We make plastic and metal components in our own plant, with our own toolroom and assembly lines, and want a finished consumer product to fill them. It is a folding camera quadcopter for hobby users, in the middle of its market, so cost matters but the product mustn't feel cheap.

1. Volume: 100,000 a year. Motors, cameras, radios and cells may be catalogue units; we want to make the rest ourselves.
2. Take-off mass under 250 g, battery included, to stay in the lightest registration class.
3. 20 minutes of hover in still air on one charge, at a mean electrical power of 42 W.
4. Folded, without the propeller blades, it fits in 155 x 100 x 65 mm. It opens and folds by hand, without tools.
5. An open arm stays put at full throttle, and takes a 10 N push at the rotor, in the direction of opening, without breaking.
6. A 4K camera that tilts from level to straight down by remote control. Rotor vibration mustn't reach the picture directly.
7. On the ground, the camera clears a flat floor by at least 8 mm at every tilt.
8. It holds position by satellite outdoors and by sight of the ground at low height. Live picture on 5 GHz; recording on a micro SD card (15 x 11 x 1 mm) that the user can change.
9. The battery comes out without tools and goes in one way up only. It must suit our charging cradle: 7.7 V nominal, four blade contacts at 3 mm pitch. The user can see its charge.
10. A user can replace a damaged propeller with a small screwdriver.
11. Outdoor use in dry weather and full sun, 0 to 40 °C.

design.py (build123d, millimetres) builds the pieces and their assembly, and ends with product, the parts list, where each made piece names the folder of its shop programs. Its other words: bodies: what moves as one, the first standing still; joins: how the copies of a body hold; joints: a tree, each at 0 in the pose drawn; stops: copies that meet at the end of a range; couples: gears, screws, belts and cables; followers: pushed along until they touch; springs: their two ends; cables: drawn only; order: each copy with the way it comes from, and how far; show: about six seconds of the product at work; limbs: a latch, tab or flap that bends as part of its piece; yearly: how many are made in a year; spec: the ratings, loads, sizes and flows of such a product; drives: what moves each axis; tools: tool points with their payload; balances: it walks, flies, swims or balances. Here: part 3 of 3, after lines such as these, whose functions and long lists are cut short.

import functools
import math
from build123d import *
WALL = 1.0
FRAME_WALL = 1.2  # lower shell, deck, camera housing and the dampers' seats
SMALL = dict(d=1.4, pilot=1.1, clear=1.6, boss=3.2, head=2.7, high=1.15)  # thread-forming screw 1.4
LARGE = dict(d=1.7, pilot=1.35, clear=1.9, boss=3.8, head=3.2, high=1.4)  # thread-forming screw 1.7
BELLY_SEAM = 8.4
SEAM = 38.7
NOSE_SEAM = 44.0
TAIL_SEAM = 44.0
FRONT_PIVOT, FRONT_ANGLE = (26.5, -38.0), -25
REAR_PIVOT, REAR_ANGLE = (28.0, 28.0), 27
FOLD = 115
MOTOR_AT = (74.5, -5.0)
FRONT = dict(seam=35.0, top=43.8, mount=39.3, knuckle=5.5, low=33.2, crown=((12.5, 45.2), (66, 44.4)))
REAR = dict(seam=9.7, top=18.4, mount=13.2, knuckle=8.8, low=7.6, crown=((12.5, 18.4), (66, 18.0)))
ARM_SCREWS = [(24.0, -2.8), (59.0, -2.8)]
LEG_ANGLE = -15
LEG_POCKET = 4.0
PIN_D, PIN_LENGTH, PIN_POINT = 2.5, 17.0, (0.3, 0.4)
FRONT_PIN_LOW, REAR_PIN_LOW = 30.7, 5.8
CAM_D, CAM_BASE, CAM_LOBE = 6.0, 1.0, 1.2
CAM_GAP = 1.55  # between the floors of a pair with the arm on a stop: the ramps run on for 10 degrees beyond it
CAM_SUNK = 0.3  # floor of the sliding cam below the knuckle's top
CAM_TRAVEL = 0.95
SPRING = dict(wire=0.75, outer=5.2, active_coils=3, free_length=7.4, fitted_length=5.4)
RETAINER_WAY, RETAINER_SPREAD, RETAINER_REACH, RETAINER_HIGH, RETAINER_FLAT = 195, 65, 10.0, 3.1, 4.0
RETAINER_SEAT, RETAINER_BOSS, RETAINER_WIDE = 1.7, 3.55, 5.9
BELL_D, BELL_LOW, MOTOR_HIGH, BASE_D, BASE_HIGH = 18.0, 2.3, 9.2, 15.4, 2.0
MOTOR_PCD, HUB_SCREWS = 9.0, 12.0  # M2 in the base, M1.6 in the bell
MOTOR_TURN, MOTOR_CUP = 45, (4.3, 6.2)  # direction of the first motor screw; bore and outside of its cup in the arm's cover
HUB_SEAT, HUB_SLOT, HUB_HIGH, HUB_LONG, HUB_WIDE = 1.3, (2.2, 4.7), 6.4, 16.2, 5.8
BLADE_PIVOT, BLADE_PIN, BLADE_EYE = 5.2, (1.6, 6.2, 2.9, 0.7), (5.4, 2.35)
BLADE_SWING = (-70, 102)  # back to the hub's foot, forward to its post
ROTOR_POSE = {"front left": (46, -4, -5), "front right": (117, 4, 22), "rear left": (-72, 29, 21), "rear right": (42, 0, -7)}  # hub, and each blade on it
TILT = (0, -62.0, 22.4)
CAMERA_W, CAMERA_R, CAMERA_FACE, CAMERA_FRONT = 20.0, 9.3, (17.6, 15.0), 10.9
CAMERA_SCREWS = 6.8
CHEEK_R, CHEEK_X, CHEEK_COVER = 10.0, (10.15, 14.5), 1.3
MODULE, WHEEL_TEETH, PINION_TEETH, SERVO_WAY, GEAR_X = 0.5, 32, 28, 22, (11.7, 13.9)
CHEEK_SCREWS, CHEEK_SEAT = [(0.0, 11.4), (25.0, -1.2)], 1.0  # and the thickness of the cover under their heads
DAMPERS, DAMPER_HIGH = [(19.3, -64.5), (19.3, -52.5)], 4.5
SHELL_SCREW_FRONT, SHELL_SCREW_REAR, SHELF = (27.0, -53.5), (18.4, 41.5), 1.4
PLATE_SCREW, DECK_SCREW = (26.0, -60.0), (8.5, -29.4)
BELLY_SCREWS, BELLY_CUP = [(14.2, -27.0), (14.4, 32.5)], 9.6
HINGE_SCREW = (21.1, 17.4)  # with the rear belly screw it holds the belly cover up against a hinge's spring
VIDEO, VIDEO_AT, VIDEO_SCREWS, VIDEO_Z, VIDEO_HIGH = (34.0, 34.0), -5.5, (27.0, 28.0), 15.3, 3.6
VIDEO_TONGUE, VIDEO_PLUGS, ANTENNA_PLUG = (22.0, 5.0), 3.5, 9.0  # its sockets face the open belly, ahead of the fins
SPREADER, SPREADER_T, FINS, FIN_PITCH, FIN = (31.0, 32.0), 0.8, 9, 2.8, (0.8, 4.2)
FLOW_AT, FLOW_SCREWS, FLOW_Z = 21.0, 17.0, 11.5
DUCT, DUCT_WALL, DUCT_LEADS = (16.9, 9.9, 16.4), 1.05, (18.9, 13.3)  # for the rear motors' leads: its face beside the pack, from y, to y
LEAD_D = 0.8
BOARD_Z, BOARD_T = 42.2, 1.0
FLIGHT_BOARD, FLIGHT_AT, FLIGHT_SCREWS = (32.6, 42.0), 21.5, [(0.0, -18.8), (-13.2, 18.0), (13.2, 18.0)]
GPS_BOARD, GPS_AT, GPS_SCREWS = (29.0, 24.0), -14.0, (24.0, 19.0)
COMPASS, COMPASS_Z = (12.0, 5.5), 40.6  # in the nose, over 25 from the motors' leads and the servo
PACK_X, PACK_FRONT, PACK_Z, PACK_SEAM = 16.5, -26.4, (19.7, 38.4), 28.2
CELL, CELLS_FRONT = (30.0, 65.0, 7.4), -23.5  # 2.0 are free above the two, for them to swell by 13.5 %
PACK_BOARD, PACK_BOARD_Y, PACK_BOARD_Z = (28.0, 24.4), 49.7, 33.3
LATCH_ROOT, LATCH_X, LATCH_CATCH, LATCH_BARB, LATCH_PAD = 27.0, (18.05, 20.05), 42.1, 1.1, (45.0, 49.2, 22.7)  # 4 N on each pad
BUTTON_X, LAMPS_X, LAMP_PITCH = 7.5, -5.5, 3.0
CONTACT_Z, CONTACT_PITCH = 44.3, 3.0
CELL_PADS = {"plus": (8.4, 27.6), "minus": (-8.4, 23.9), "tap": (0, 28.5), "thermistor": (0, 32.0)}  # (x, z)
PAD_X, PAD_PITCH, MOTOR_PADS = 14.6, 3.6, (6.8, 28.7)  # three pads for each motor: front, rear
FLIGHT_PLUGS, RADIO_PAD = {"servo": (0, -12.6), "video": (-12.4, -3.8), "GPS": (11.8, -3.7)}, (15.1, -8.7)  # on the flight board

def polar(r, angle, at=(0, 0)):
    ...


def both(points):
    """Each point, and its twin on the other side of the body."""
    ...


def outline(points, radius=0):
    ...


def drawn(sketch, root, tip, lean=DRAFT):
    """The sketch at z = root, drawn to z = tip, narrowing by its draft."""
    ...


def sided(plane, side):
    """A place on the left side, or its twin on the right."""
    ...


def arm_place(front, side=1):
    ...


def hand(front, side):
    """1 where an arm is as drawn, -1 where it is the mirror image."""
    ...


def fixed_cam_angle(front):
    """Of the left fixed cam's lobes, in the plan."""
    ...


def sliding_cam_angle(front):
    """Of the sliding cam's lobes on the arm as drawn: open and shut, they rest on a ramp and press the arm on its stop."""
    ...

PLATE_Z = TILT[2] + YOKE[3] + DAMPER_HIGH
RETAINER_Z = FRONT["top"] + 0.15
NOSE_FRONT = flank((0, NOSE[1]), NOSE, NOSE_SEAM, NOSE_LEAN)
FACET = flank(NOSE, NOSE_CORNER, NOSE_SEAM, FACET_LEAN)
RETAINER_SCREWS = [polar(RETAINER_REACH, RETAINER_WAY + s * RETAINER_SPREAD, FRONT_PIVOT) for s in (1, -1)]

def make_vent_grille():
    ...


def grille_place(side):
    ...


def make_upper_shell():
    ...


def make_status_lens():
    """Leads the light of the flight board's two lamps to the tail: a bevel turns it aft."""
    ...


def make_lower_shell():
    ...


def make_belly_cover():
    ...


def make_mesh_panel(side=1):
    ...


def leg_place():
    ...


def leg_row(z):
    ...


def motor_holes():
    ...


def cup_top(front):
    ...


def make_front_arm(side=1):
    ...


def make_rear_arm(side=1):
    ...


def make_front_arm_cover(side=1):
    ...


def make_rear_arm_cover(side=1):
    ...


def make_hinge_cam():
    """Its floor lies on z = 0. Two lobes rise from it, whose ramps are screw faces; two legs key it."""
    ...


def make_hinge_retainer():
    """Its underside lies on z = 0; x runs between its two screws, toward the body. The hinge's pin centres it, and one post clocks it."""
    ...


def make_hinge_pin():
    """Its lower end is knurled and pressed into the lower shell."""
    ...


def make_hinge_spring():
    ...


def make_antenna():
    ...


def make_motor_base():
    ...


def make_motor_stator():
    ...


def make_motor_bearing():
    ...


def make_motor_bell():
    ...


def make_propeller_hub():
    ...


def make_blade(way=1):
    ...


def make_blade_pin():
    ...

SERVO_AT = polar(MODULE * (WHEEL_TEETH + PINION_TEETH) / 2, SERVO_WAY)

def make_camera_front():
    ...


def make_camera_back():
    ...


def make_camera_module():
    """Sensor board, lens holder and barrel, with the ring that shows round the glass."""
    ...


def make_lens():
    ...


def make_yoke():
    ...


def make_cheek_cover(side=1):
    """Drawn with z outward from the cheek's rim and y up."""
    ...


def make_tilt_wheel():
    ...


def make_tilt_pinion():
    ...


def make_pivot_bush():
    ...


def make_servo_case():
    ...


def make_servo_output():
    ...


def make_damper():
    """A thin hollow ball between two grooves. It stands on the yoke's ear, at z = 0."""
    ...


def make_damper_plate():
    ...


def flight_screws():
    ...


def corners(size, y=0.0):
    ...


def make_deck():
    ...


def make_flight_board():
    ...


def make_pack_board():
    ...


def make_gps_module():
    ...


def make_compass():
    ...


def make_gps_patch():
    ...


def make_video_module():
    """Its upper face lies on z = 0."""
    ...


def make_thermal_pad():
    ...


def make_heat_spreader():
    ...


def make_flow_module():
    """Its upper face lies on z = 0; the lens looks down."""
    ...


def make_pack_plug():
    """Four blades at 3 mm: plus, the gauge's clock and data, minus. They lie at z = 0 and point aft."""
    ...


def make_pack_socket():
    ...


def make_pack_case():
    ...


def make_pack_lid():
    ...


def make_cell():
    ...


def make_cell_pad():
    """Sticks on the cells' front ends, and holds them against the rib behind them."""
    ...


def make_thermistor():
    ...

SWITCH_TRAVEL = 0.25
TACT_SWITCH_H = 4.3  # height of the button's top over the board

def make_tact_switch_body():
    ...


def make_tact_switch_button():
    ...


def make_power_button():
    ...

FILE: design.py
def make_light_guide():
    """Stands on the pack's board, over its four lamps; x runs along the row, y aft."""
    body, tip = 5.4, 6.8
    pips = [p for k in range(4) for x in [(1.5 - k) * LAMP_PITCH] for p in ((x + 0.55, body), (x + 0.55, tip), (x - 0.55, tip), (x - 0.55, body))]
    with BuildPart() as guide:
        add(drawn(outline([(-7.2, 0), (-6, 0), (-6, 1.2), (6, 1.2), (6, 0), (7.2, 0), (7.2, body), *pips, (-7.2, body)]), -0.6, 0.6, 0))
    return guide.part


def screw(size, length, tapping=True):
    """Pan head with a cross recess; the shank points to -z."""
    d, head, high = size["d"], size["head"], size["high"]
    tip = [(0, -length), (0.1 * d, -length), (d / 2, 0.8 * d - length)] if tapping else [(0, -length), (0.38 * d, -length), (d / 2, 0.12 * d - length)]
    with BuildPart() as part:
        with BuildSketch(Plane.XZ):
            add(outline([*tip, (d / 2, 0), (head / 2, 0), (head / 2, 0.5 * high), (0.34 * head, high), (0, high)]))
        revolve(axis=Axis.Z)
        with Locations((0, 0, high)):
            Box(0.5 * head, 0.12 * head, high, mode=Mode.SUBTRACT)
            Box(0.12 * head, 0.5 * head, high, mode=Mode.SUBTRACT)
    return part.part


# Places

ARMS = {"front left": (True, 1), "front right": (True, -1), "rear left": (False, 1), "rear right": (False, -1)}
SPIN = {"front left": -1, "front right": 1, "rear left": 1, "rear right": -1}  # 1: counter-clockwise
UP, DOWN = Rot(0, 0, 0), Rot(180, 0, 0)
ON_TILT = Pos(TILT)
LEFT_CHEEK, RIGHT_CHEEK = ON_TILT * Location(Plane.YZ), ON_TILT * Location(Plane((0, 0, 0), (0, -1, 0), (-1, 0, 0)))
ON_LENS = ON_TILT * Location(Plane.XZ)
IN_NOSE = Location(NOSE_FRONT.offset(-FRAME_WALL)) * Pos(0, COMPASS_Z - NOSE_SEAM) * DOWN
ON_PACK_BOARD = Location(Plane((0, PACK_BOARD_Y, PACK_BOARD_Z), (-1, 0, 0), (0, 1, 0)))
CELLS_LOW, CELLS_REAR = PACK_Z[0] + WALL, CELLS_FRONT + CELL[1]
SPREADER_Z = VIDEO_Z - VIDEO_HIGH - SPREADER_T


def levels(name):
    return FRONT if ARMS[name][0] else REAR


def on_arm(name, x, y, z, turn=0.0):
    """A place given on the arm as drawn."""
    way = hand(*ARMS[name])
    return arm_place(*ARMS[name]) * Pos(x, way * y, z) * Rot(0, 0, way * turn)


def motor_place(name):
    return on_arm(name, *MOTOR_AT, levels(name)["mount"], MOTOR_TURN) * Rot(0, 0, -90)


def rotor_place(name):
    return Pos(motor_place(name).position) * Rot(0, 0, ROTOR_POSE[name][0])


def blade_place(name, k, z):
    return rotor_place(name) * Rot(0, 0, 180 * k) * Pos(BLADE_PIVOT, 0, MOTOR_HIGH + z) * Rot(0, 0, ROTOR_POSE[name][1 + k])


def fixed_cam_place(name):
    front, side = ARMS[name]
    angle = fixed_cam_angle(front) if side > 0 else 180 - fixed_cam_angle(front)
    return Pos(on_arm(name, 0, 0, levels(name)["top"] - CAM_SUNK + CAM_GAP).position) * Rot(0, 0, angle) * DOWN


def retainer_place(side):
    return Pos(side * FRONT_PIVOT[0], FRONT_PIVOT[1], RETAINER_Z) * Rot(0, 0, RETAINER_WAY if side > 0 else 180 - RETAINER_WAY)


def antenna_place(name):
    return on_arm(name, *MOTOR_AT, LEG_POCKET, LEG_ANGLE) * Pos(leg_row(LEG_POCKET)[1] + WALL + 0.02, 0, 0)


def on_pack_board(x, high):
    return ON_PACK_BOARD * Pos(-x, PACK_SEAM - PACK_BOARD_Z, BOARD_T + high)


if __name__ == "__main__":
    cam, spring, hinge_pin, retainer, antenna = make_hinge_cam(), make_hinge_spring(), make_hinge_pin(), make_hinge_retainer(), make_antenna()
    base, stator, bearing, bell = make_motor_base(), make_motor_stator(), make_motor_bearing(), make_motor_bell()
    hub, blade_pin, cw_blade, ccw_blade = make_propeller_hub(), make_blade_pin(), make_blade(-1), make_blade(1)
    damper, cell, grille = make_damper(), make_cell(), make_vent_grille()
    small_4, small_8, large_6 = screw(SMALL, 4), screw(SMALL, 8), screw(LARGE, 6)
    m2, m1_6 = screw(dict(d=2, head=4, high=1.6), 4, False), screw(dict(d=1.6, head=3.2, high=1.3), 3, False)
    assembly = Compound(children=[
        UP * make_lower_shell(),  # Lower shell-1
        UP * make_upper_shell(),  # Upper shell-1
        UP * make_status_lens(),  # Status lens-1
        UP * make_belly_cover(),  # Belly cover-1
        sided(FACET, 1) * make_mesh_panel(1),  # Left mesh panel-1
        sided(FACET, -1) * make_mesh_panel(-1),  # Right mesh panel-1
        *[grille_place(s) * grille for s in (1, -1)],  # Vent grille
        arm_place(True, 1) * make_front_arm(1),  # Left front arm-1
        arm_place(True, -1) * make_front_arm(-1),  # Right front arm-1
        arm_place(False, 1) * make_rear_arm(1),  # Left rear arm-1
        arm_place(False, -1) * make_rear_arm(-1),  # Right rear arm-1
        arm_place(True, 1) * make_front_arm_cover(1),  # Left front arm cover-1
        arm_place(True, -1) * make_front_arm_cover(-1),  # Right front arm cover-1
        arm_place(False, 1) * make_rear_arm_cover(1),  # Left rear arm cover-1
        arm_place(False, -1) * make_rear_arm_cover(-1),  # Right rear arm cover-1
        *[on_arm(a, *p, cup_top(ARMS[a][0]) - WALL) * DOWN * small_4 for a in ARMS for p in ARM_SCREWS],  # Arm screw
        *[antenna_place(a) * antenna for a in ("front left", "front right")],  # Antenna
        *[on_arm(a, 0, 0, levels(a)["top"] - CAM_SUNK, sliding_cam_angle(ARMS[a][0])) * cam for a in ARMS],  # Hinge cam
        *[fixed_cam_place(a) * cam for a in ARMS],  # Hinge cam
        *[on_arm(a, 0, 0, levels(a)["top"] - CAM_SUNK - CAM_BASE - SPRING["fitted_length"]) * spring for a in ARMS],  # Hinge spring
        *[Pos(*p, FRONT_PIN_LOW) * hinge_pin for p in both([FRONT_PIVOT])],  # Hinge pin
        *[Pos(*p, REAR_PIN_LOW + PIN_LENGTH) * DOWN * hinge_pin for p in both([REAR_PIVOT])],  # Hinge pin
        *[retainer_place(s) * retainer for s in (1, -1)],  # Hinge retainer
        *[Pos(*p, RETAINER_Z + RETAINER_SEAT) * large_6 for p in both(RETAINER_SCREWS)],  # Retainer screw
        *[motor_place(a) * base for a in ARMS],  # Motor base
        *[motor_place(a) * stator for a in ARMS],  # Motor stator
        *[motor_place(a) * Pos(0, 0, z) * bearing for a in ARMS for z in (1.15, 4.3)],  # Motor bearing

        *[rotor_place(a) * bell for a in ARMS],  # Motor bell
        *[on_arm(a, *p, levels(a)["mount"] - 2 * WALL) * DOWN * m2 for a in ARMS for p in motor_holes()],  # Motor screw
        *[rotor_place(a) * Pos(0, 0, MOTOR_HIGH) * hub for a in ARMS],  # Propeller hub
        *[rotor_place(a) * Pos(0, s * HUB_SCREWS / 2, MOTOR_HIGH + HUB_SEAT) * m1_6 for a in ARMS for s in (1, -1)],  # Hub screw
        *[blade_place(a, k, HUB_HIGH) * blade_pin for a in ARMS for k in (0, 1)],  # Blade pin
        *[blade_place(a, k, sum(HUB_SLOT) / 2) * cw_blade for a in ARMS if SPIN[a] < 0 for k in (0, 1)],  # Blade A
        *[blade_place(a, k, sum(HUB_SLOT) / 2) * ccw_blade for a in ARMS if SPIN[a] > 0 for k in (0, 1)],  # Blade B
        ON_LENS * make_camera_front(),  # Camera front-1
        ON_LENS * make_camera_back(),  # Camera back-1
        ON_LENS * make_camera_module(),  # Camera module-1
        ON_LENS * Pos(0, 0, CAMERA_FRONT - 1.5) * make_lens(),  # Lens-1
        *[ON_LENS * Pos(0, s * CAMERA_SCREWS, -WALL) * DOWN * small_4 for s in (1, -1)],  # Camera screw
        ON_TILT * make_yoke(),  # Yoke-1
        LEFT_CHEEK * Pos(0, 0, CHEEK_X[1]) * make_cheek_cover(1),  # Left cheek cover-1
        RIGHT_CHEEK * Pos(0, 0, CHEEK_X[1]) * make_cheek_cover(-1),  # Right cheek cover-1
        *[place * Pos(s * y, z, CHEEK_X[1] + CHEEK_SEAT) * small_4 for place, s in ((LEFT_CHEEK, 1), (RIGHT_CHEEK, -1)) for y, z in CHEEK_SCREWS],  # Cheek screw
        LEFT_CHEEK * make_tilt_wheel(),  # Tilt wheel-1
        LEFT_CHEEK * Pos(SERVO_AT) * make_tilt_pinion(),  # Tilt pinion-1
        RIGHT_CHEEK * make_pivot_bush(),  # Pivot bush-1
        LEFT_CHEEK * make_servo_case(),  # Servo case-1
        LEFT_CHEEK * Pos(SERVO_AT) * make_servo_output(),  # Servo output-1
        *[Pos(*p, PLATE_Z - DAMPER_HIGH) * damper for p in both(DAMPERS)],  # Damper
        Pos(0, 0, PLATE_Z) * make_damper_plate(),  # Damper plate-1
        *[Pos(*p, PLATE_Z + FRAME_WALL) * small_4 for p in both([PLATE_SCREW])],  # Plate screw
        UP * make_deck(),  # Deck-1
        *[Pos(*p, SEAM + FRAME_WALL) * small_4 for p in both([DECK_SCREW])],  # Plate screw
        Pos(0, FLIGHT_AT, BOARD_Z) * make_flight_board(),  # Flight board-1
        Pos(0, FLIGHT_AT + FLIGHT_BOARD[1] / 2, CONTACT_Z) * make_pack_plug(),  # Pack plug-1
        Pos(0, GPS_AT, BOARD_Z) * make_gps_module(),  # GPS module-1
        Pos(0, GPS_AT, BOARD_Z + BOARD_T) * make_gps_patch(),  # GPS patch-1
        IN_NOSE * make_compass(),  # Compass-1
        *[Pos(*p, BOARD_Z + BOARD_T) * small_4 for p in flight_screws() + corners(GPS_SCREWS, GPS_AT)[:2]],  # Board screw
        Pos(0, FLOW_AT, FLOW_Z) * make_flow_module(),  # Flow module-1
        *[Pos(*p, FLOW_Z - BOARD_T) * DOWN * small_4 for p in both([(FLOW_SCREWS / 2, FLOW_AT)])],  # Board screw
        Pos(0, VIDEO_AT, VIDEO_Z) * make_video_module(),  # Video module-1
        Pos(6, VIDEO_AT, SPREADER_Z + SPREADER_T) * make_thermal_pad(),  # Thermal pad-1
        Pos(0, VIDEO_AT, SPREADER_Z) * make_heat_spreader(),  # Heat spreader-1
        *[Pos(*p, SPREADER_Z) * DOWN * small_8 for p in corners(VIDEO_SCREWS, VIDEO_AT)],  # Spreader screw
        *[Pos(*p, BELLY_CUP - 1.2) * DOWN * large_6 for p in both(BELLY_SCREWS)],  # Shell screw
        *[Pos(*p, SEAM - 1.5) * DOWN * large_6 for p in both([SHELL_SCREW_FRONT])],  # Shell screw
        *[Pos(*p, BELLY_SEAM - 1.2) * DOWN * large_6 for p in both([HINGE_SCREW])],  # Shell screw
        *[Pos(*p, SEAM - SHELF) * DOWN * small_8 for p in both([SHELL_SCREW_REAR])],  # Tail screw
        UP * make_pack_case(),  # Pack case-1
        UP * make_pack_lid(),  # Pack lid-1
        *[Pos(0, CELLS_FRONT, CELLS_LOW + k * CELL[2]) * cell for k in (0, 1)],  # Cell
        Pos(0, CELLS_FRONT, CELLS_LOW + CELL[2]) * Rot(90, 0, 0) * make_cell_pad(),  # Cell pad-1
        Pos(0, CELLS_REAR, CELLS_LOW + CELL[2] + 6) * Rot(-90, 0, 0) * make_thermistor(),  # Thermistor-1
        ON_PACK_BOARD * make_pack_board(),  # Pack board-1
        Pos(0, PACK_BOARD_Y, CONTACT_Z) * make_pack_socket(),  # Pack socket-1
        on_pack_board(BUTTON_X, 0) * make_tact_switch_body(),  # Switch body-1
        on_pack_board(BUTTON_X, 0) * make_tact_switch_button(),  # Switch plunger-1
        on_pack_board(BUTTON_X, TACT_SWITCH_H) * make_power_button(),  # Power button-1
        Pos(LAMPS_X, PACK_BOARD_Y + BOARD_T, PACK_SEAM) * make_light_guide(),  # Light guide-1
    ])

GREY, BLACK = "#d5d9d3 plastic", "#262626 plastic"


def made(name, material, finish, **more):
    return {name: {"folder": name.lower().replace(" ", "_"), "material": material, "finish": finish, **more}}


def bought(name, unit, material, finish, grams, **more):
    return {name: {"bought": unit, "material": material, "finish": finish, "grams": grams, **more}}


def tapped(d, pitch, spots, z0, z1):
    return [{"male": False, "d": d, "pitch": pitch, "from": [*p, z0], "to": [*p, z1]} for p in spots]


MOTOR = "brushless outrunner motor 1503, 2750 KV, 7.7 V, 4 A, shaft 2"
SERVO_UNIT = "sub-micro servo 2 g, 5 V, 0.025 N m, with potentiometer"
CAMERA_UNIT = "4K camera module with 120 degree lens, 3.3 V"
GPS_UNIT = "GPS module with 18 mm patch antenna, 3.3 V"
SWITCH_UNIT = "tactile switch 6 x 6 x 4.3, surface mount, 1.6 N"
CASINGS = ["Belly cover", "Pack case", "Pack lid", *(f"{s} {e} arm{c}" for s in ("Left", "Right") for e in ("front", "rear") for c in ("", " cover"))]
PIECES = [
    *(made(name, "ASA", GREY) for name in ("Lower shell", "Upper shell")),  # light, and it bears the sun
    *(made(name, "PC-ABS", GREY) for name in CASINGS),
    *(made(name, "ABS", BLACK) for name in ("Left mesh panel", "Right mesh panel", "Camera front", "Camera back", "Yoke", "Left cheek cover", "Right cheek cover", "Damper plate", "Deck")),
    *(made(name, "acetal (POM)", "white plastic") for name in ("Hinge cam", "Tilt wheel", "Pivot bush")),
    made("Tilt pinion", "PA6", "white plastic"),
    made("Hinge retainer", "PA6-GF30", GREY),
    made("Propeller hub", "PA6-GF30", BLACK),
    made("Blade A", "PA6-GF30", "#9a9a9a plastic"),
    made("Blade B", "PA6-GF30", "#9a9a9a plastic"),
    made("Hinge pin", "cold-heading steel C10C", "nickel"),
    made("Blade pin", "cold-heading steel C10C", "blackened steel"),
    made("Hinge spring", "spring steel", "nickel"),
    made("Damper", "silicone", "dark grey rubber"),
    made("Heat spreader", "aluminium 6063-T6", "black anodised aluminium"),
    made("Vent grille", "aluminium 5052-H32", "#cfcdc4 anodised aluminium"),
    made("Thermal pad", "silicone", "#5aa7d8 rubber"),
    made("Cell pad", "foam", "black foam"),
    made("Power button", "ABS", GREY),
    made("Light guide", "PC", "clear"),
    made("Status lens", "PC", "clear"),
    made("Flight board", "FR4", "black"),
    made("Pack board", "FR4", "black"),
    bought("Motor base", MOTOR, "aluminium", "black anodised", 0.8, threads=tapped(2, 0.4, [polar(MOTOR_PCD / 2, a) for a in (90, 210, 330)], 0, BASE_HIGH)),
    bought("Motor stator", MOTOR, "copper on silicon steel", "copper", 3.6),
    bought("Motor bearing", MOTOR, "bearing steel", "steel", 0.2),
    bought("Motor bell", MOTOR, "aluminium and steel", "#b9ada0 anodised aluminium", 3.8, threads=tapped(1.6, 0.35, [(0, s * HUB_SCREWS / 2) for s in (1, -1)], MOTOR_HIGH, MOTOR_HIGH - 1.9)),
    bought("Servo case", SERVO_UNIT, "plastic", BLACK, 2.0),
    bought("Servo output", SERVO_UNIT, "plastic", "white plastic", 0.1),
    bought("Camera module", CAMERA_UNIT, "plastic", BLACK, 1.8),
    bought("Lens", CAMERA_UNIT, "glass", "#14222a glass", 0.1),
    bought("GPS module", GPS_UNIT, "FR4", BLACK, 2.4),
    bought("GPS patch", GPS_UNIT, "ceramic", "#d9b79c ceramic", 5.2),
    bought("Compass", "three-axis compass module, I2C, 3.3 V", "FR4", BLACK, 0.3),
    bought("Video module", "5 GHz Wi-Fi video module with push-push micro SD holder, 5 V 2.5 W", "FR4", BLACK, 6.0),
    bought("Flow module", "optical flow camera module, 3.3 V", "FR4", BLACK, 1.0),
    bought("Antenna", "5 GHz strip antenna with coaxial lead", "FR4", BLACK, 0.3),
    bought("Cell", "high-voltage lithium polymer pouch cell 743065, 3.85 V, 1820 mAh, 15 C", "lithium polymer", "aluminium", 33),
    bought("Thermistor", "NTC thermistor 10 k, film type, with leads", "polyimide", "#c98a2b plastic", 0.05),
    bought("Pack plug", "blade battery connector, 4 pole, 20 A, plug", "plastic and brass", BLACK, 0.6),
    bought("Pack socket", "blade battery connector, 4 pole, 20 A, socket", "plastic and brass", BLACK, 0.6),
    bought("Switch body", SWITCH_UNIT, "pa6", BLACK, 0.25),
    bought("Switch plunger", SWITCH_UNIT, "pom", "grey plastic", 0.025),
    # The motors' and the hubs' screws are locked by a nylon patch on the thread, which isn't drawn
    *({name: {"bought": size, "finish": "blackened steel"}} for name, size in (
        ("Arm screw", "TAPPING 1.4x4"), ("Camera screw", "TAPPING 1.4x4"), ("Plate screw", "TAPPING 1.4x4"), ("Board screw", "TAPPING 1.4x4"), ("Tail screw", "TAPPING 1.4x8"),
        ("Cheek screw", "TAPPING 1.4x4"), ("Spreader screw", "TAPPING 1.4x8"), ("Retainer screw", "TAPPING 1.7x6"), ("Shell screw", "TAPPING 1.7x6"), ("Motor screw", "ISO7045 M2x4"), ("Hub screw", "ISO7045 M1.6x3"))),
]


def spot(place):
    return [round(v, 2) for v in place.position]


def copies(name, *numbers):
    return [f"{name}-{n}" for n in numbers]


def step(names, way=None, travel=30, **more):
    return {"put": [names] if isinstance(names, str) else names, **({"from": way, "travel": travel} if way else {}), **more}


def cable(d, finish, *runs):
    """runs: (body, points). Each point's direction follows its neighbours."""
    points = [(body, Vector(p)) for body, run in runs for p in run]
    legs = [(b[1] - a[1]).normalized() for a, b in zip(points, points[1:])]
    ways = [legs[0], *((a + b).normalized() for a, b in zip(legs, legs[1:])), legs[-1]]
    return {"d": d, "finish": finish, "through": [[body, [round(v, 2) for v in p], [round(v, 3) for v in way]] for (body, p), way in zip(points, ways)]}


def plug_top(name):
    return FLIGHT_PLUGS[name][0], FLIGHT_AT + FLIGHT_PLUGS[name][1], BOARD_Z + BOARD_T + 3.6


ABOVE, BELOW, AFT, AHEAD, LEFT, RIGHT = [0, 0, 1], [0, 0, -1], [0, 1, 0], [0, -1, 0], [1, 0, 0], [-1, 0, 0]
bodies, joints, stops, joins, followers, springs, drives, arm_groups, propeller_steps = {"frame": ["Lower shell-1"]}, [], [], [], [], [], [], [], []
parked, straight, blade_counts = {}, {}, {"Blade A": 0, "Blade B": 0}

for i, (name, (front, side)) in enumerate(ARMS.items(), 1):
    title, way, spin, (hub_angle, *blade_angles) = " ".join(name.split()[::-1]).capitalize() + " arm", hand(front, side), SPIN[name], ROTOR_POSE[name]
    arm_copy, cover_copy, fold, rotor = f"{title}-1", f"{title} cover-1", f"{name} fold", f"{name} rotor"
    motor = [f"Motor base-{i}", f"Motor stator-{i}", *copies("Motor bearing", 2 * i - 1, 2 * i)]
    motor_screws, arm_screws = copies("Motor screw", 3 * i - 2, 3 * i - 1, 3 * i), copies("Arm screw", 2 * i - 1, 2 * i)
    pins, hub_screws = copies("Blade pin", 2 * i - 1, 2 * i), copies("Hub screw", 2 * i - 1, 2 * i)
    cams, cam_low = copies("Hinge cam", i, i + 4), levels(name)["top"] - CAM_SUNK - CAM_BASE
    bodies[f"{name} arm"] = [arm_copy, cover_copy, *motor, *motor_screws, *arm_screws, f"Hinge spring-{i}", *([f"Antenna-{i}"] if front else [])]
    bodies[f"{name} cam"] = cams[:1]
    bodies[rotor] = [f"Motor bell-{i}", f"Propeller hub-{i}", *pins, *hub_screws]
    joints += [{"name": fold, "type": "hinge", "on": "frame", "moves": f"{name} arm", "at": spot(on_arm(name, 0, 0, cam_low)), "axis": [0, 0, way], "range": [0, FOLD], "holds_by": cams},
               {"name": f"{name} cam", "type": "slide", "on": f"{name} arm", "moves": f"{name} cam", "at": spot(on_arm(name, 0, 0, cam_low)), "axis": ABOVE, "range": [-CAM_TRAVEL, 0]},
               {"name": rotor, "type": "hinge", "on": f"{name} arm", "moves": rotor, "at": spot(motor_place(name)), "axis": [0, 0, spin]}]
    stops += [{"joint": fold, "at": end, "between": [arm_copy, "Lower shell-1"]} for end in (0, FOLD)]
    followers.append({"joint": f"{name} cam", "between": cams, "toward": 1})
    springs.append({"copy": f"Hinge spring-{i}", "from": [f"{name} arm", spot(on_arm(name, 0, 0, cam_low - SPRING["fitted_length"]))], "to": [f"{name} cam", spot(on_arm(name, 0, 0, cam_low))]})
    drives.append({"joint": rotor, "by": [f"Motor stator-{i}", f"Motor bell-{i}"], "rated": 0.010, "peak": 0.013, "speed": 84000, "brake": False})
    joins += [[pin, f"Propeller hub-{i}", "press"] for pin in pins] + [[f"Hinge pin-{i}", "Lower shell-1", "press"], [cams[1], f"Hinge retainer-{i}" if front else "Lower shell-1", "press"]]
    joins += [[f"Antenna-{i}", cover_copy, "glue"]] if front else []
    parked[rotor] = round(spin * ((arm_place(front, side).orientation.Z - hub_angle + 180) % 360 - 180), 1)  # the first blade points outward
    blade_steps = []
    for k, angle in enumerate(blade_angles):
        kind, pivot = "Blade A" if spin < 0 else "Blade B", f"{name} blade {k + 1}"
        blade_counts[kind] += 1
        bodies[pivot] = [f"{kind}-{blade_counts[kind]}"]
        joints.append({"name": pivot, "type": "hinge", "on": rotor, "moves": pivot, "at": spot(blade_place(name, k, HUB_SLOT[0])), "axis": [0, 0, spin],
                       "range": [end - spin * angle for end in BLADE_SWING], "holds_by": "load"})
        straight[pivot] = -spin * angle
        parked[pivot] = straight[pivot] + (0 if front or k else 65)
        blade_steps.append(step(bodies[pivot], [*polar(1, hub_angle + 180 * k), 0], 15))
    cover_steps = [{"group": f"{name} leg", "steps": [step(cover_copy), step(f"Antenna-{i}", ABOVE)]}] if front else []
    arm_groups += [*cover_steps, {"group": f"{name} arm", "steps": [
        step(arm_copy), step([*motor, f"Motor bell-{i}"], ABOVE), step(f"@{name} leg" if front else cover_copy, BELOW), step(motor_screws, BELOW), step(arm_screws, BELOW),
        step(f"Hinge spring-{i}", ABOVE), step(cams[0], ABOVE)]}]
    propeller_steps += [{"group": f"{name} propeller", "steps": [step(f"Propeller hub-{i}"), *blade_steps, step(pins, ABOVE)]}, step(f"@{name} propeller", ABOVE), step(hub_screws, ABOVE)]

REAR_FOLDED, FRONT_FOLDED = ({f"{end} {s} fold": FOLD for s in ("left", "right")} for end in ("rear", "front"))
for joint in joints:
    if joint["name"].endswith("fold"):
        joint["after"] = {**parked, **(REAR_FOLDED if joint["name"].startswith("front") else {})}

LATCH_ANGLE, PACK_OUT = 4.3, 75
bodies |= {
    "camera": ["Camera front-1", "Camera back-1", "Camera module-1", "Lens-1", "Camera screw-1", "Camera screw-2", "Tilt wheel-1", "Pivot bush-1"],
    "servo": ["Servo output-1", "Tilt pinion-1"],
    "pack": ["Pack case-1", "Pack lid-1", "Cell-1", "Cell-2", "Cell pad-1", "Thermistor-1", "Pack board-1", "Pack socket-1", "Switch body-1", "Light guide-1"],
    "button": ["Power button-1", "Switch plunger-1"]}
joints += [
    {"name": "tilt", "type": "hinge", "on": "frame", "moves": "camera", "at": TILT, "axis": LEFT, "range": [0, 90]},
    {"name": "servo", "type": "hinge", "on": "frame", "moves": "servo", "at": spot(LEFT_CHEEK * Pos(*SERVO_AT, GEAR_X[0])), "axis": LEFT},
    {"name": "pack", "type": "slide", "on": "frame", "moves": "pack", "at": [0, TAIL_SEAM, PACK_SEAM], "axis": AFT, "range": [0, PACK_OUT], "comes_out": True,
     "after": {"left latch": LATCH_ANGLE, "right latch": LATCH_ANGLE}, "holds_by": ["Pack case-1", "Lower shell-1"]},
    {"name": "button", "type": "slide", "on": "pack", "moves": "button", "at": spot(on_pack_board(BUTTON_X, TACT_SWITCH_H)), "axis": AHEAD, "range": [0, SWITCH_TRAVEL], "holds_by": "hand"}]
drives.append({"joint": "tilt", "by": ["Servo case-1", "Servo output-1"], "rated": 0.012, "peak": 0.025, "speed": 30, "brake": False})
joins += [
    ["Left mesh panel-1", "Lower shell-1", "glue"], ["Right mesh panel-1", "Lower shell-1", "glue"], *([grille, "Upper shell-1", "glue"] for grille in copies("Vent grille", 1, 2)),
    ["Camera module-1", "Camera front-1", "glue"], ["Status lens-1", "Upper shell-1", "glue"],
    ["Tilt wheel-1", "Camera front-1", "press"], ["Pivot bush-1", "Camera front-1", "press"], ["Tilt pinion-1", "Servo output-1", "press"],  # flats carry the torque; the cheeks' covers keep them in
    *([damper, holder, "snap"] for damper in copies("Damper", 1, 2, 3, 4) for holder in ("Yoke-1", "Damper plate-1")),  # pulled through the holes
    ["Pack plug-1", "Flight board-1", "solder"], ["Pack socket-1", "Pack board-1", "solder"], ["Switch body-1", "Pack board-1", "solder"],
    ["Pack lid-1", "Pack case-1", "weld"],  # ultrasonic; the ridge that melts away isn't drawn
    ["Thermal pad-1", "Video module-1", "glue"], ["Compass-1", "Lower shell-1", "glue"],
    ["Cell-1", "Pack case-1", "glue"], ["Cell-2", "Cell-1", "glue"], ["Cell pad-1", "Cell-2", "glue"], ["Thermistor-1", "Cell-2", "glue"]]

order = [
    step("Lower shell-1"),
    *(step(f"{s} mesh panel-1", [side * FACET.z_dir.X, FACET.z_dir.Y, FACET.z_dir.Z], 10) for s, side in (("Left", 1), ("Right", -1))),
    step(copies("Hinge pin", 1, 2), ABOVE), step(copies("Hinge pin", 3, 4), BELOW), step(copies("Hinge cam", 7, 8), BELOW),  # the pins stand first, and centre all that follows
    step("Video module-1", BELOW), step("Flow module-1", BELOW), step(copies("Board screw", 6, 7), BELOW),
    step("Thermal pad-1", BELOW), step("Heat spreader-1", BELOW), step(copies("Spreader screw", 1, 2, 3, 4), BELOW),
    *arm_groups,  # pins, cams and seats are greased
    *({"group": f"retainer {i}", "steps": [step(f"Hinge retainer-{i}"), step(f"Hinge cam-{i + 4}", BELOW)]} for i in (1, 2)),
    step("@front left arm", ABOVE, 50), step("@front right arm", ABOVE, 50), step("@retainer 1", ABOVE), step("@retainer 2", ABOVE), step(copies("Retainer screw", 1, 2, 3, 4), ABOVE),
    {"group": "camera", "steps": [step("Camera front-1"), step(["Camera module-1", "Lens-1"], AFT), step("Camera back-1", AFT), step(copies("Camera screw", 1, 2), AFT)]},
    {"group": "gimbal", "steps": [
        step("Yoke-1"), step(["Servo case-1", "Servo output-1"], LEFT), step("@camera", BELOW), step("Tilt wheel-1", LEFT), step("Pivot bush-1", RIGHT), step("Tilt pinion-1", LEFT),
        step("Left cheek cover-1", LEFT), step("Right cheek cover-1", RIGHT), step(copies("Cheek screw", 1, 2), LEFT), step(copies("Cheek screw", 3, 4), RIGHT),
        step(copies("Damper", 1, 2, 3, 4), ABOVE), step("Damper plate-1", ABOVE)]},
    step("Compass-1", path=[[0, 2, 0], [0, 0, 20]]), step("@gimbal", ABOVE, 50), step(copies("Plate screw", 1, 2), ABOVE),
    # Camera, antennas and the flight board's lead are plugged into the video module through the open belly
    step("@rear left arm", BELOW), step("@rear right arm", BELOW), step("Belly cover-1", BELOW), step(copies("Shell screw", 1, 2, 3, 4, 7, 8), BELOW),
    step("Deck-1", ABOVE), step(copies("Plate screw", 3, 4), ABOVE),
    {"group": "flight board", "steps": [step("Flight board-1"), step("Pack plug-1", ABOVE)]},
    step("@flight board", ABOVE), step(["GPS module-1", "GPS patch-1"], ABOVE), step(copies("Board screw", 1, 2, 3, 4, 5), ABOVE),
    {"group": "upper shell", "steps": [step("Upper shell-1"), step("Status lens-1", BELOW), step("Vent grille-1", path=[[-6, 0, 0], [0, 0, -25]]), step("Vent grille-2", path=[[6, 0, 0], [0, 0, -25]])]},
    step("@upper shell", ABOVE), step(copies("Shell screw", 5, 6), BELOW, 40), step(copies("Tail screw", 1, 2), BELOW, 40),
    *propeller_steps,
    {"group": "pack board", "steps": [step("Pack board-1"), step("Pack socket-1", AHEAD), step(["Switch body-1", "Switch plunger-1"], AFT), step(["Power button-1", "Light guide-1"], AFT)]},
    {"group": "cells", "steps": [step("Cell-1"), step("Cell-2", ABOVE), step("Cell pad-1", AHEAD), step("Thermistor-1", AFT)]},
    {"group": "pack", "steps": [step("Pack case-1"), step("@cells", ABOVE), step("@pack board", ABOVE), step("Pack lid-1", ABOVE)]},
    step("@pack", AFT, PACK_OUT + 15),
]

# Rails and what they feed:
#   pack, 7.7 V (8.7 V full), 5.5 A in hover, 15 A at full throttle: cells > protection, main switch and 20 A fuse on the pack board > socket > blade plug on the flight board
#   7.7 V > four three-phase stages on the flight board, each with its gate driver, and a shunt with an amplifier that cuts it at 6 A > three 28 AWG leads to each motor,
#     1.9 A in hover and 3.8 A at full throttle; rotor position from the back EMF against a resistor star, no encoder or brake
#   5 V, 1.5 A, from a step-down converter on the flight board > tilt servo (its own potentiometer) and video module, which feeds camera, antennas and flow module
#   3.3 V, 0.3 A, from a second converter on the pack's rail > processor, motor controllers, inertial sensor, barometer, 2.4 GHz receiver, status lamps, GPS module and compass
#   The power button switches the pack's transistors, and so cuts all drives; pulling the pack isolates them.
#   8.7 V, 0.9 A, from a charging cradle on the pack's socket > fuse, main switch and protection > cells, which the pack board balances
LEAD_COLOURS, PAD_TOP = ("red rubber", "black rubber", "white rubber"), BOARD_Z + BOARD_T + 0.4
TONGUE_Y, PLUG_Z = VIDEO_AT - VIDEO[1] / 2 - VIDEO_TONGUE[1], VIDEO_Z - BOARD_T - 1.2
cables = []
for name, (front, side) in ARMS.items():
    arm_body, mount = f"{name} arm", levels(name)["mount"]
    in_arm = lambda points: [spot(on_arm(name, *p)) for p in points]
    in_body = lambda points: [(side * x, y, z) for x, y, z in points]
    for k in range(4 if front else 3):  # three leads of the motor, and the antenna's
        y, pad = -0.2 + 0.85 * k, MOTOR_PADS[0 if front else 1] + (k - 1) * PAD_PITCH
        if k < 3:
            x0, y0 = polar(5.0 + 0.9 * k, MOTOR_TURN + 60, MOTOR_AT)
            run = [(x0, y0, mount + 2.2), (x0, y0, mount + 0.6), (x0 - 0.9, y0 + 0.1, mount - 1.7), (x0 - 3.2, y + 0.2, mount - 2.6), (66, y, mount - 2.4), *((x, y, mount - 1.4) for x in (56, 40, 20))]
        else:
            top, cups = spot(leg_place() * Pos(leg_row(LEG_POCKET)[1] + WALL + 1.1, 0, LEG_POCKET + 21)), motor_holes()
            run = [top, (top[0], top[1], 32.8), (*polar(7.7, LEG_ANGLE, MOTOR_AT), 35.2), (*polar(5.3, LEG_ANGLE, MOTOR_AT), 36.2), *((*polar(3.9, a, cups[0]), 36.2) for a in (255, 225, 195)),
                   *((*polar(3.9, a, cups[1]), z) for a, z in ((50, 35.9), (85, 35.5))), (66, 0.9, 35.5), (59, 1.6, 36.2), *((x, 1.0, mount - 2.6) for x in (52, 40, 20))]
        if front:  # round the pin, and out into a loop that takes up the fold
            r, z, aside = 2.75 + 0.9 * (k // 2), 34.8 + 0.95 * (k in (1, 2)), 0.9 * (k // 2)
            run += [(10, r - 2.6, z + 0.3), (6.2, r - 2.6, z), *((*polar(r, a), z) for a in (36, 68, 100)), (-3.6, r - 0.7, z), (-6, r - 1.4, z)]
            if k < 3:
                high = 42.6 + 0.9 * k
                rest = [(19.2, -34.4, z + 0.7 + aside), (16.8, -35.4, z + 3 + aside), (14, -35.6, z + 5.4 + aside), (12, -33.2, high - 1.2), (13, -29.8, high - 0.8), (16.2, -26.6, high - 0.4),
                        (17.5, -22, high), (17.5, -10, high), (17.5, pad - 6, high + 0.3), (16.6, pad - 2.4, PAD_TOP + 0.6), (PAD_X, pad, PAD_TOP)]
            else:
                rest = [(19.2, -33.7, z - 0.1), (15.8, -33, z - 0.8), (12, -31.6, 31), (11.4, -31.4, 26.6), (14.4, -32.8, 23.4), (16, -34.4, 20.4), (15.4, -34.8, 16.8), (13, -33.2, 13.6), (10.2, -30, 12.4),
                        (ANTENNA_PLUG, TONGUE_Y + VIDEO_TONGUE[1] / 2, PLUG_Z - 0.8)]
        else:  # the turn round the knuckle unwinds as the arm folds
            z = 13.9 + 0.9 * k
            run += [(13, 1.1, z - 0.6), (9.2, 0.7, z), (6.6, 1.5, z), *((*polar(6.1, a), z) for a in (34, 62, 90, 125))]
            x, y = DUCT_LEADS[0], DUCT_LEADS[1] + 0.9 * (1 - k)
            rest = [(22.7, 24.7, z), (20.2, 27.3, z), (17.2, 28, z), (14.6, 25.6, z), (14.8, 21.5, z), (16.2, y + 3, z), (17.8, y + 0.8, z + 0.8), (x, y, 18.4 + 0.3 * k), (x, y, 22), (x, y, 38), (x, y, 40.6),
                    (18.6, y + 2.6, 43.4 + 0.9 * k), (18.2, 21, 43.8 + 0.9 * k), (16.8, pad - 2.4, PAD_TOP + 0.8 + 0.4 * k), (PAD_X, pad, PAD_TOP)]
        cables.append(cable(LEAD_D, LEAD_COLOURS[k] if k < 3 else "grey rubber", (arm_body, in_arm(run)), ("frame", in_body(rest))))


def cell_lead(d, finish, start, x, z):
    """From a cell's tab or the thermistor aft to its pad on the pack's board, in an S."""
    (x0, y0, z0), y = start, PACK_BOARD_Y
    return cable(d, finish, ("pack", [start, (x0, y0 + 0.3, z0), ((x0 + x) / 2, (y0 + y) / 2, (z0 + z) / 2), (x, y - 0.3, z), (x, y, z)]))


TAB_X, TAB_Z = CELL_PADS["plus"][0], [CELLS_LOW + (k + 0.5) * CELL[2] for k in (0, 1)]
link = [(TAB_X * f, CELLS_REAR + aft, sum(TAB_Z) / 2 - f * CELL[2] / 2) for f, aft in ((1, 0), (0.99, 0.5), (0.8, 3.8), (0.4, 5.4), (0, 5.6), (-0.4, 5.4), (-0.8, 3.8), (-0.99, 0.5), (-1, 0))]
cables += [
    cable(1.0, "black rubber", ("camera", [(-2.4, -61.2, 22.4), (-5.5, -61.3, 22.4), (-8, -62.2, 22.4), (-10.4, -62.7, 22.4), (-12.7, -61.8, 22.4)]),  # the camera's micro-coaxial cores, in a sleeve
          ("frame", [(-13.85, -59.4, 22.7), (-13.6, -54, 25), (-13.5, -49, 27.2), (-12.5, -46.2, 28.2), (-10.2, -44.8, 28.7), (-7.9, -43, 30.4), (-6.6, -40.6, 33.8), (-4.4, -38, 36.4), (-1.6, -34.4, 36.6), (1, -31.4, 33.6),
                     (2.6, -30.8, 27), (VIDEO_PLUGS, -31.2, 20), (VIDEO_PLUGS, -31.6, 16.2), (VIDEO_PLUGS, -30.2, PLUG_Z + 0.6), (VIDEO_PLUGS, TONGUE_Y, PLUG_Z)])),
    cable(1.0, "black rubber", ("frame", [(-4.8, -40, 29.5), (-6.6, -40, 30.2), (-8.6, -39.6, 33), (-9.2, -37.2, 37), (-9.2, -33.4, 41.5), (-10.6, -29.2, 45.2), (-14.6, -24.4, 46.2), (-15.4, -12, 46.2), (-14.2, -4, 47),
                                          (-9, 1.4, 48.4), (-3.4, 5.4, 49), plug_top("servo")])),
    cable(1.2, "white rubber", ("frame", [(12, GPS_AT + 3, 46.2), (12, -4, 47.6), (11.9, 6, 49), (11.8, 13, 49), plug_top("GPS")])),  # GPS module
    cable(1.0, "white rubber", ("frame", [spot(IN_NOSE * Pos(-2.5, 0, BOARD_T + 2.5)), (-2.5, -72.6, 41.7), (-2.5, -69.2, 44.3), (-2.5, -64, 45.8), (-3, -50, 46.8), (-6, -36, 47.6), (-10.5, -26, 47.8), (-12, -21, 47.4), (-12, GPS_AT - 3, 46.1)])),  # compass
    *(cable(0.6, finish, ("frame", [(x + 0.65 * k, y, z) for x, y, z in (
        (-VIDEO_PLUGS, TONGUE_Y, PLUG_Z), (-VIDEO_PLUGS, -30.2, PLUG_Z + 0.6), (-VIDEO_PLUGS, -31.6, 16.2), (-VIDEO_PLUGS, -31, 21), (-VIDEO_PLUGS, -30, 34), (-VIDEO_PLUGS, -29.8, 43), (-5, -28.4, 47.6),
        (-8.6, -24.4, 49.8), (-13.4, -17, 49), (-16, -8, 48.2), (-16.4, 6, 48.2), (-15.2, 13.6, 48.6), plug_top("video"))]))
      for k, finish in ((-0.5, "red rubber"), (0.5, "black rubber"))),  # video module: two pairs, each a supply core and a data core
    cable(0.5, "grey rubber", ("frame", [(RADIO_PAD[0], FLIGHT_AT + RADIO_PAD[1], PAD_TOP), (15.1, 12, 45.6), (15.2, 8, 47.2), (15.6, -16, 47.2)])),  # the receiver's aerial, a quarter wave long
    cable(0.8, "white rubber", ("frame", [(0, FLOW_AT - 4.2, FLOW_Z + 1.4), (0, 14, PLUG_Z), (0, VIDEO_AT + VIDEO[1] / 2, PLUG_Z)])),  # flow module
    cell_lead(1.6, "red rubber", (TAB_X, CELLS_REAR, TAB_Z[1]), *CELL_PADS["plus"]),
    cell_lead(1.6, "black rubber", (-TAB_X, CELLS_REAR, TAB_Z[0]), *CELL_PADS["minus"]),
    cable(1.6, "blue rubber", ("pack", link)),  # puts the cells in series
    cell_lead(0.8, "white rubber", link[4], *CELL_PADS["tap"]),
    *(cell_lead(0.4, "yellow rubber", (x, CELLS_REAR + 0.5, CELLS_LOW + CELL[2] + 5), x, CELL_PADS["thermistor"][1]) for x in (-0.8, 0.8)),
]

SPUN = {f"{name} rotor": 1440 for name in ARMS}
product = {
    "name": "Folding GPS camera quadcopter",
    "yearly": 100000,
    "pieces": {name: entry for piece in PIECES for name, entry in piece.items()},
    "bodies": bodies, "joins": joins, "joints": joints, "stops": stops, "followers": followers, "springs": springs, "drives": drives,
    "couples": [{"follows": "servo", "drive": "tilt", "ratio": -WHEEL_TEETH / PINION_TEETH, "between": ["Tilt pinion-1", "Tilt wheel-1"]}],
    "limbs": [{"name": f"{name} latch", "of": "Pack case-1", "at": [side * sum(LATCH_X) / 2, LATCH_ROOT, PACK_SEAM - 3], "axis": [0, 0, side], "range": [0, LATCH_ANGLE],
               "box": [[min(side * 17, side * 23), LATCH_ROOT, PACK_Z[0] + 2], [max(side * 17, side * 23), LATCH_PAD[1] + 0.2, PACK_SEAM]]} for name, side in (("left", 1), ("right", -1))],
    "tools": [{"on": "Camera front-1", "at": spot(ON_LENS * Pos(0, 0, CAMERA_FRONT)), "payload_kg": 0}],
    "balances": True,
    "cables": cables,
    "order": order,
    "show": [
        {"move": {**straight, **{rotor: 360 for rotor in SPUN}}, "seconds": 0.6},
        {"move": {**SPUN, "tilt": 90}, "seconds": 1.5, "steady": True},
        {"move": {**{rotor: 2520 for rotor in SPUN}, "tilt": 0}, "seconds": 1.5, "steady": True},
        {"move": {joint: value + 2880 * (joint in SPUN) for joint, value in parked.items()}, "seconds": 0.7},
        {"move": REAR_FOLDED, "seconds": 0.8},
        {"move": FRONT_FOLDED, "seconds": 0.8},
        {"move": dict.fromkeys(FRONT_FOLDED, 0), "seconds": 0.7},
        {"move": dict.fromkeys(REAR_FOLDED, 0), "seconds": 0.7}],
    "spec": {"grams": 246, "volts": 7.7, "watts": 42, "run_hours": 0.3},
}
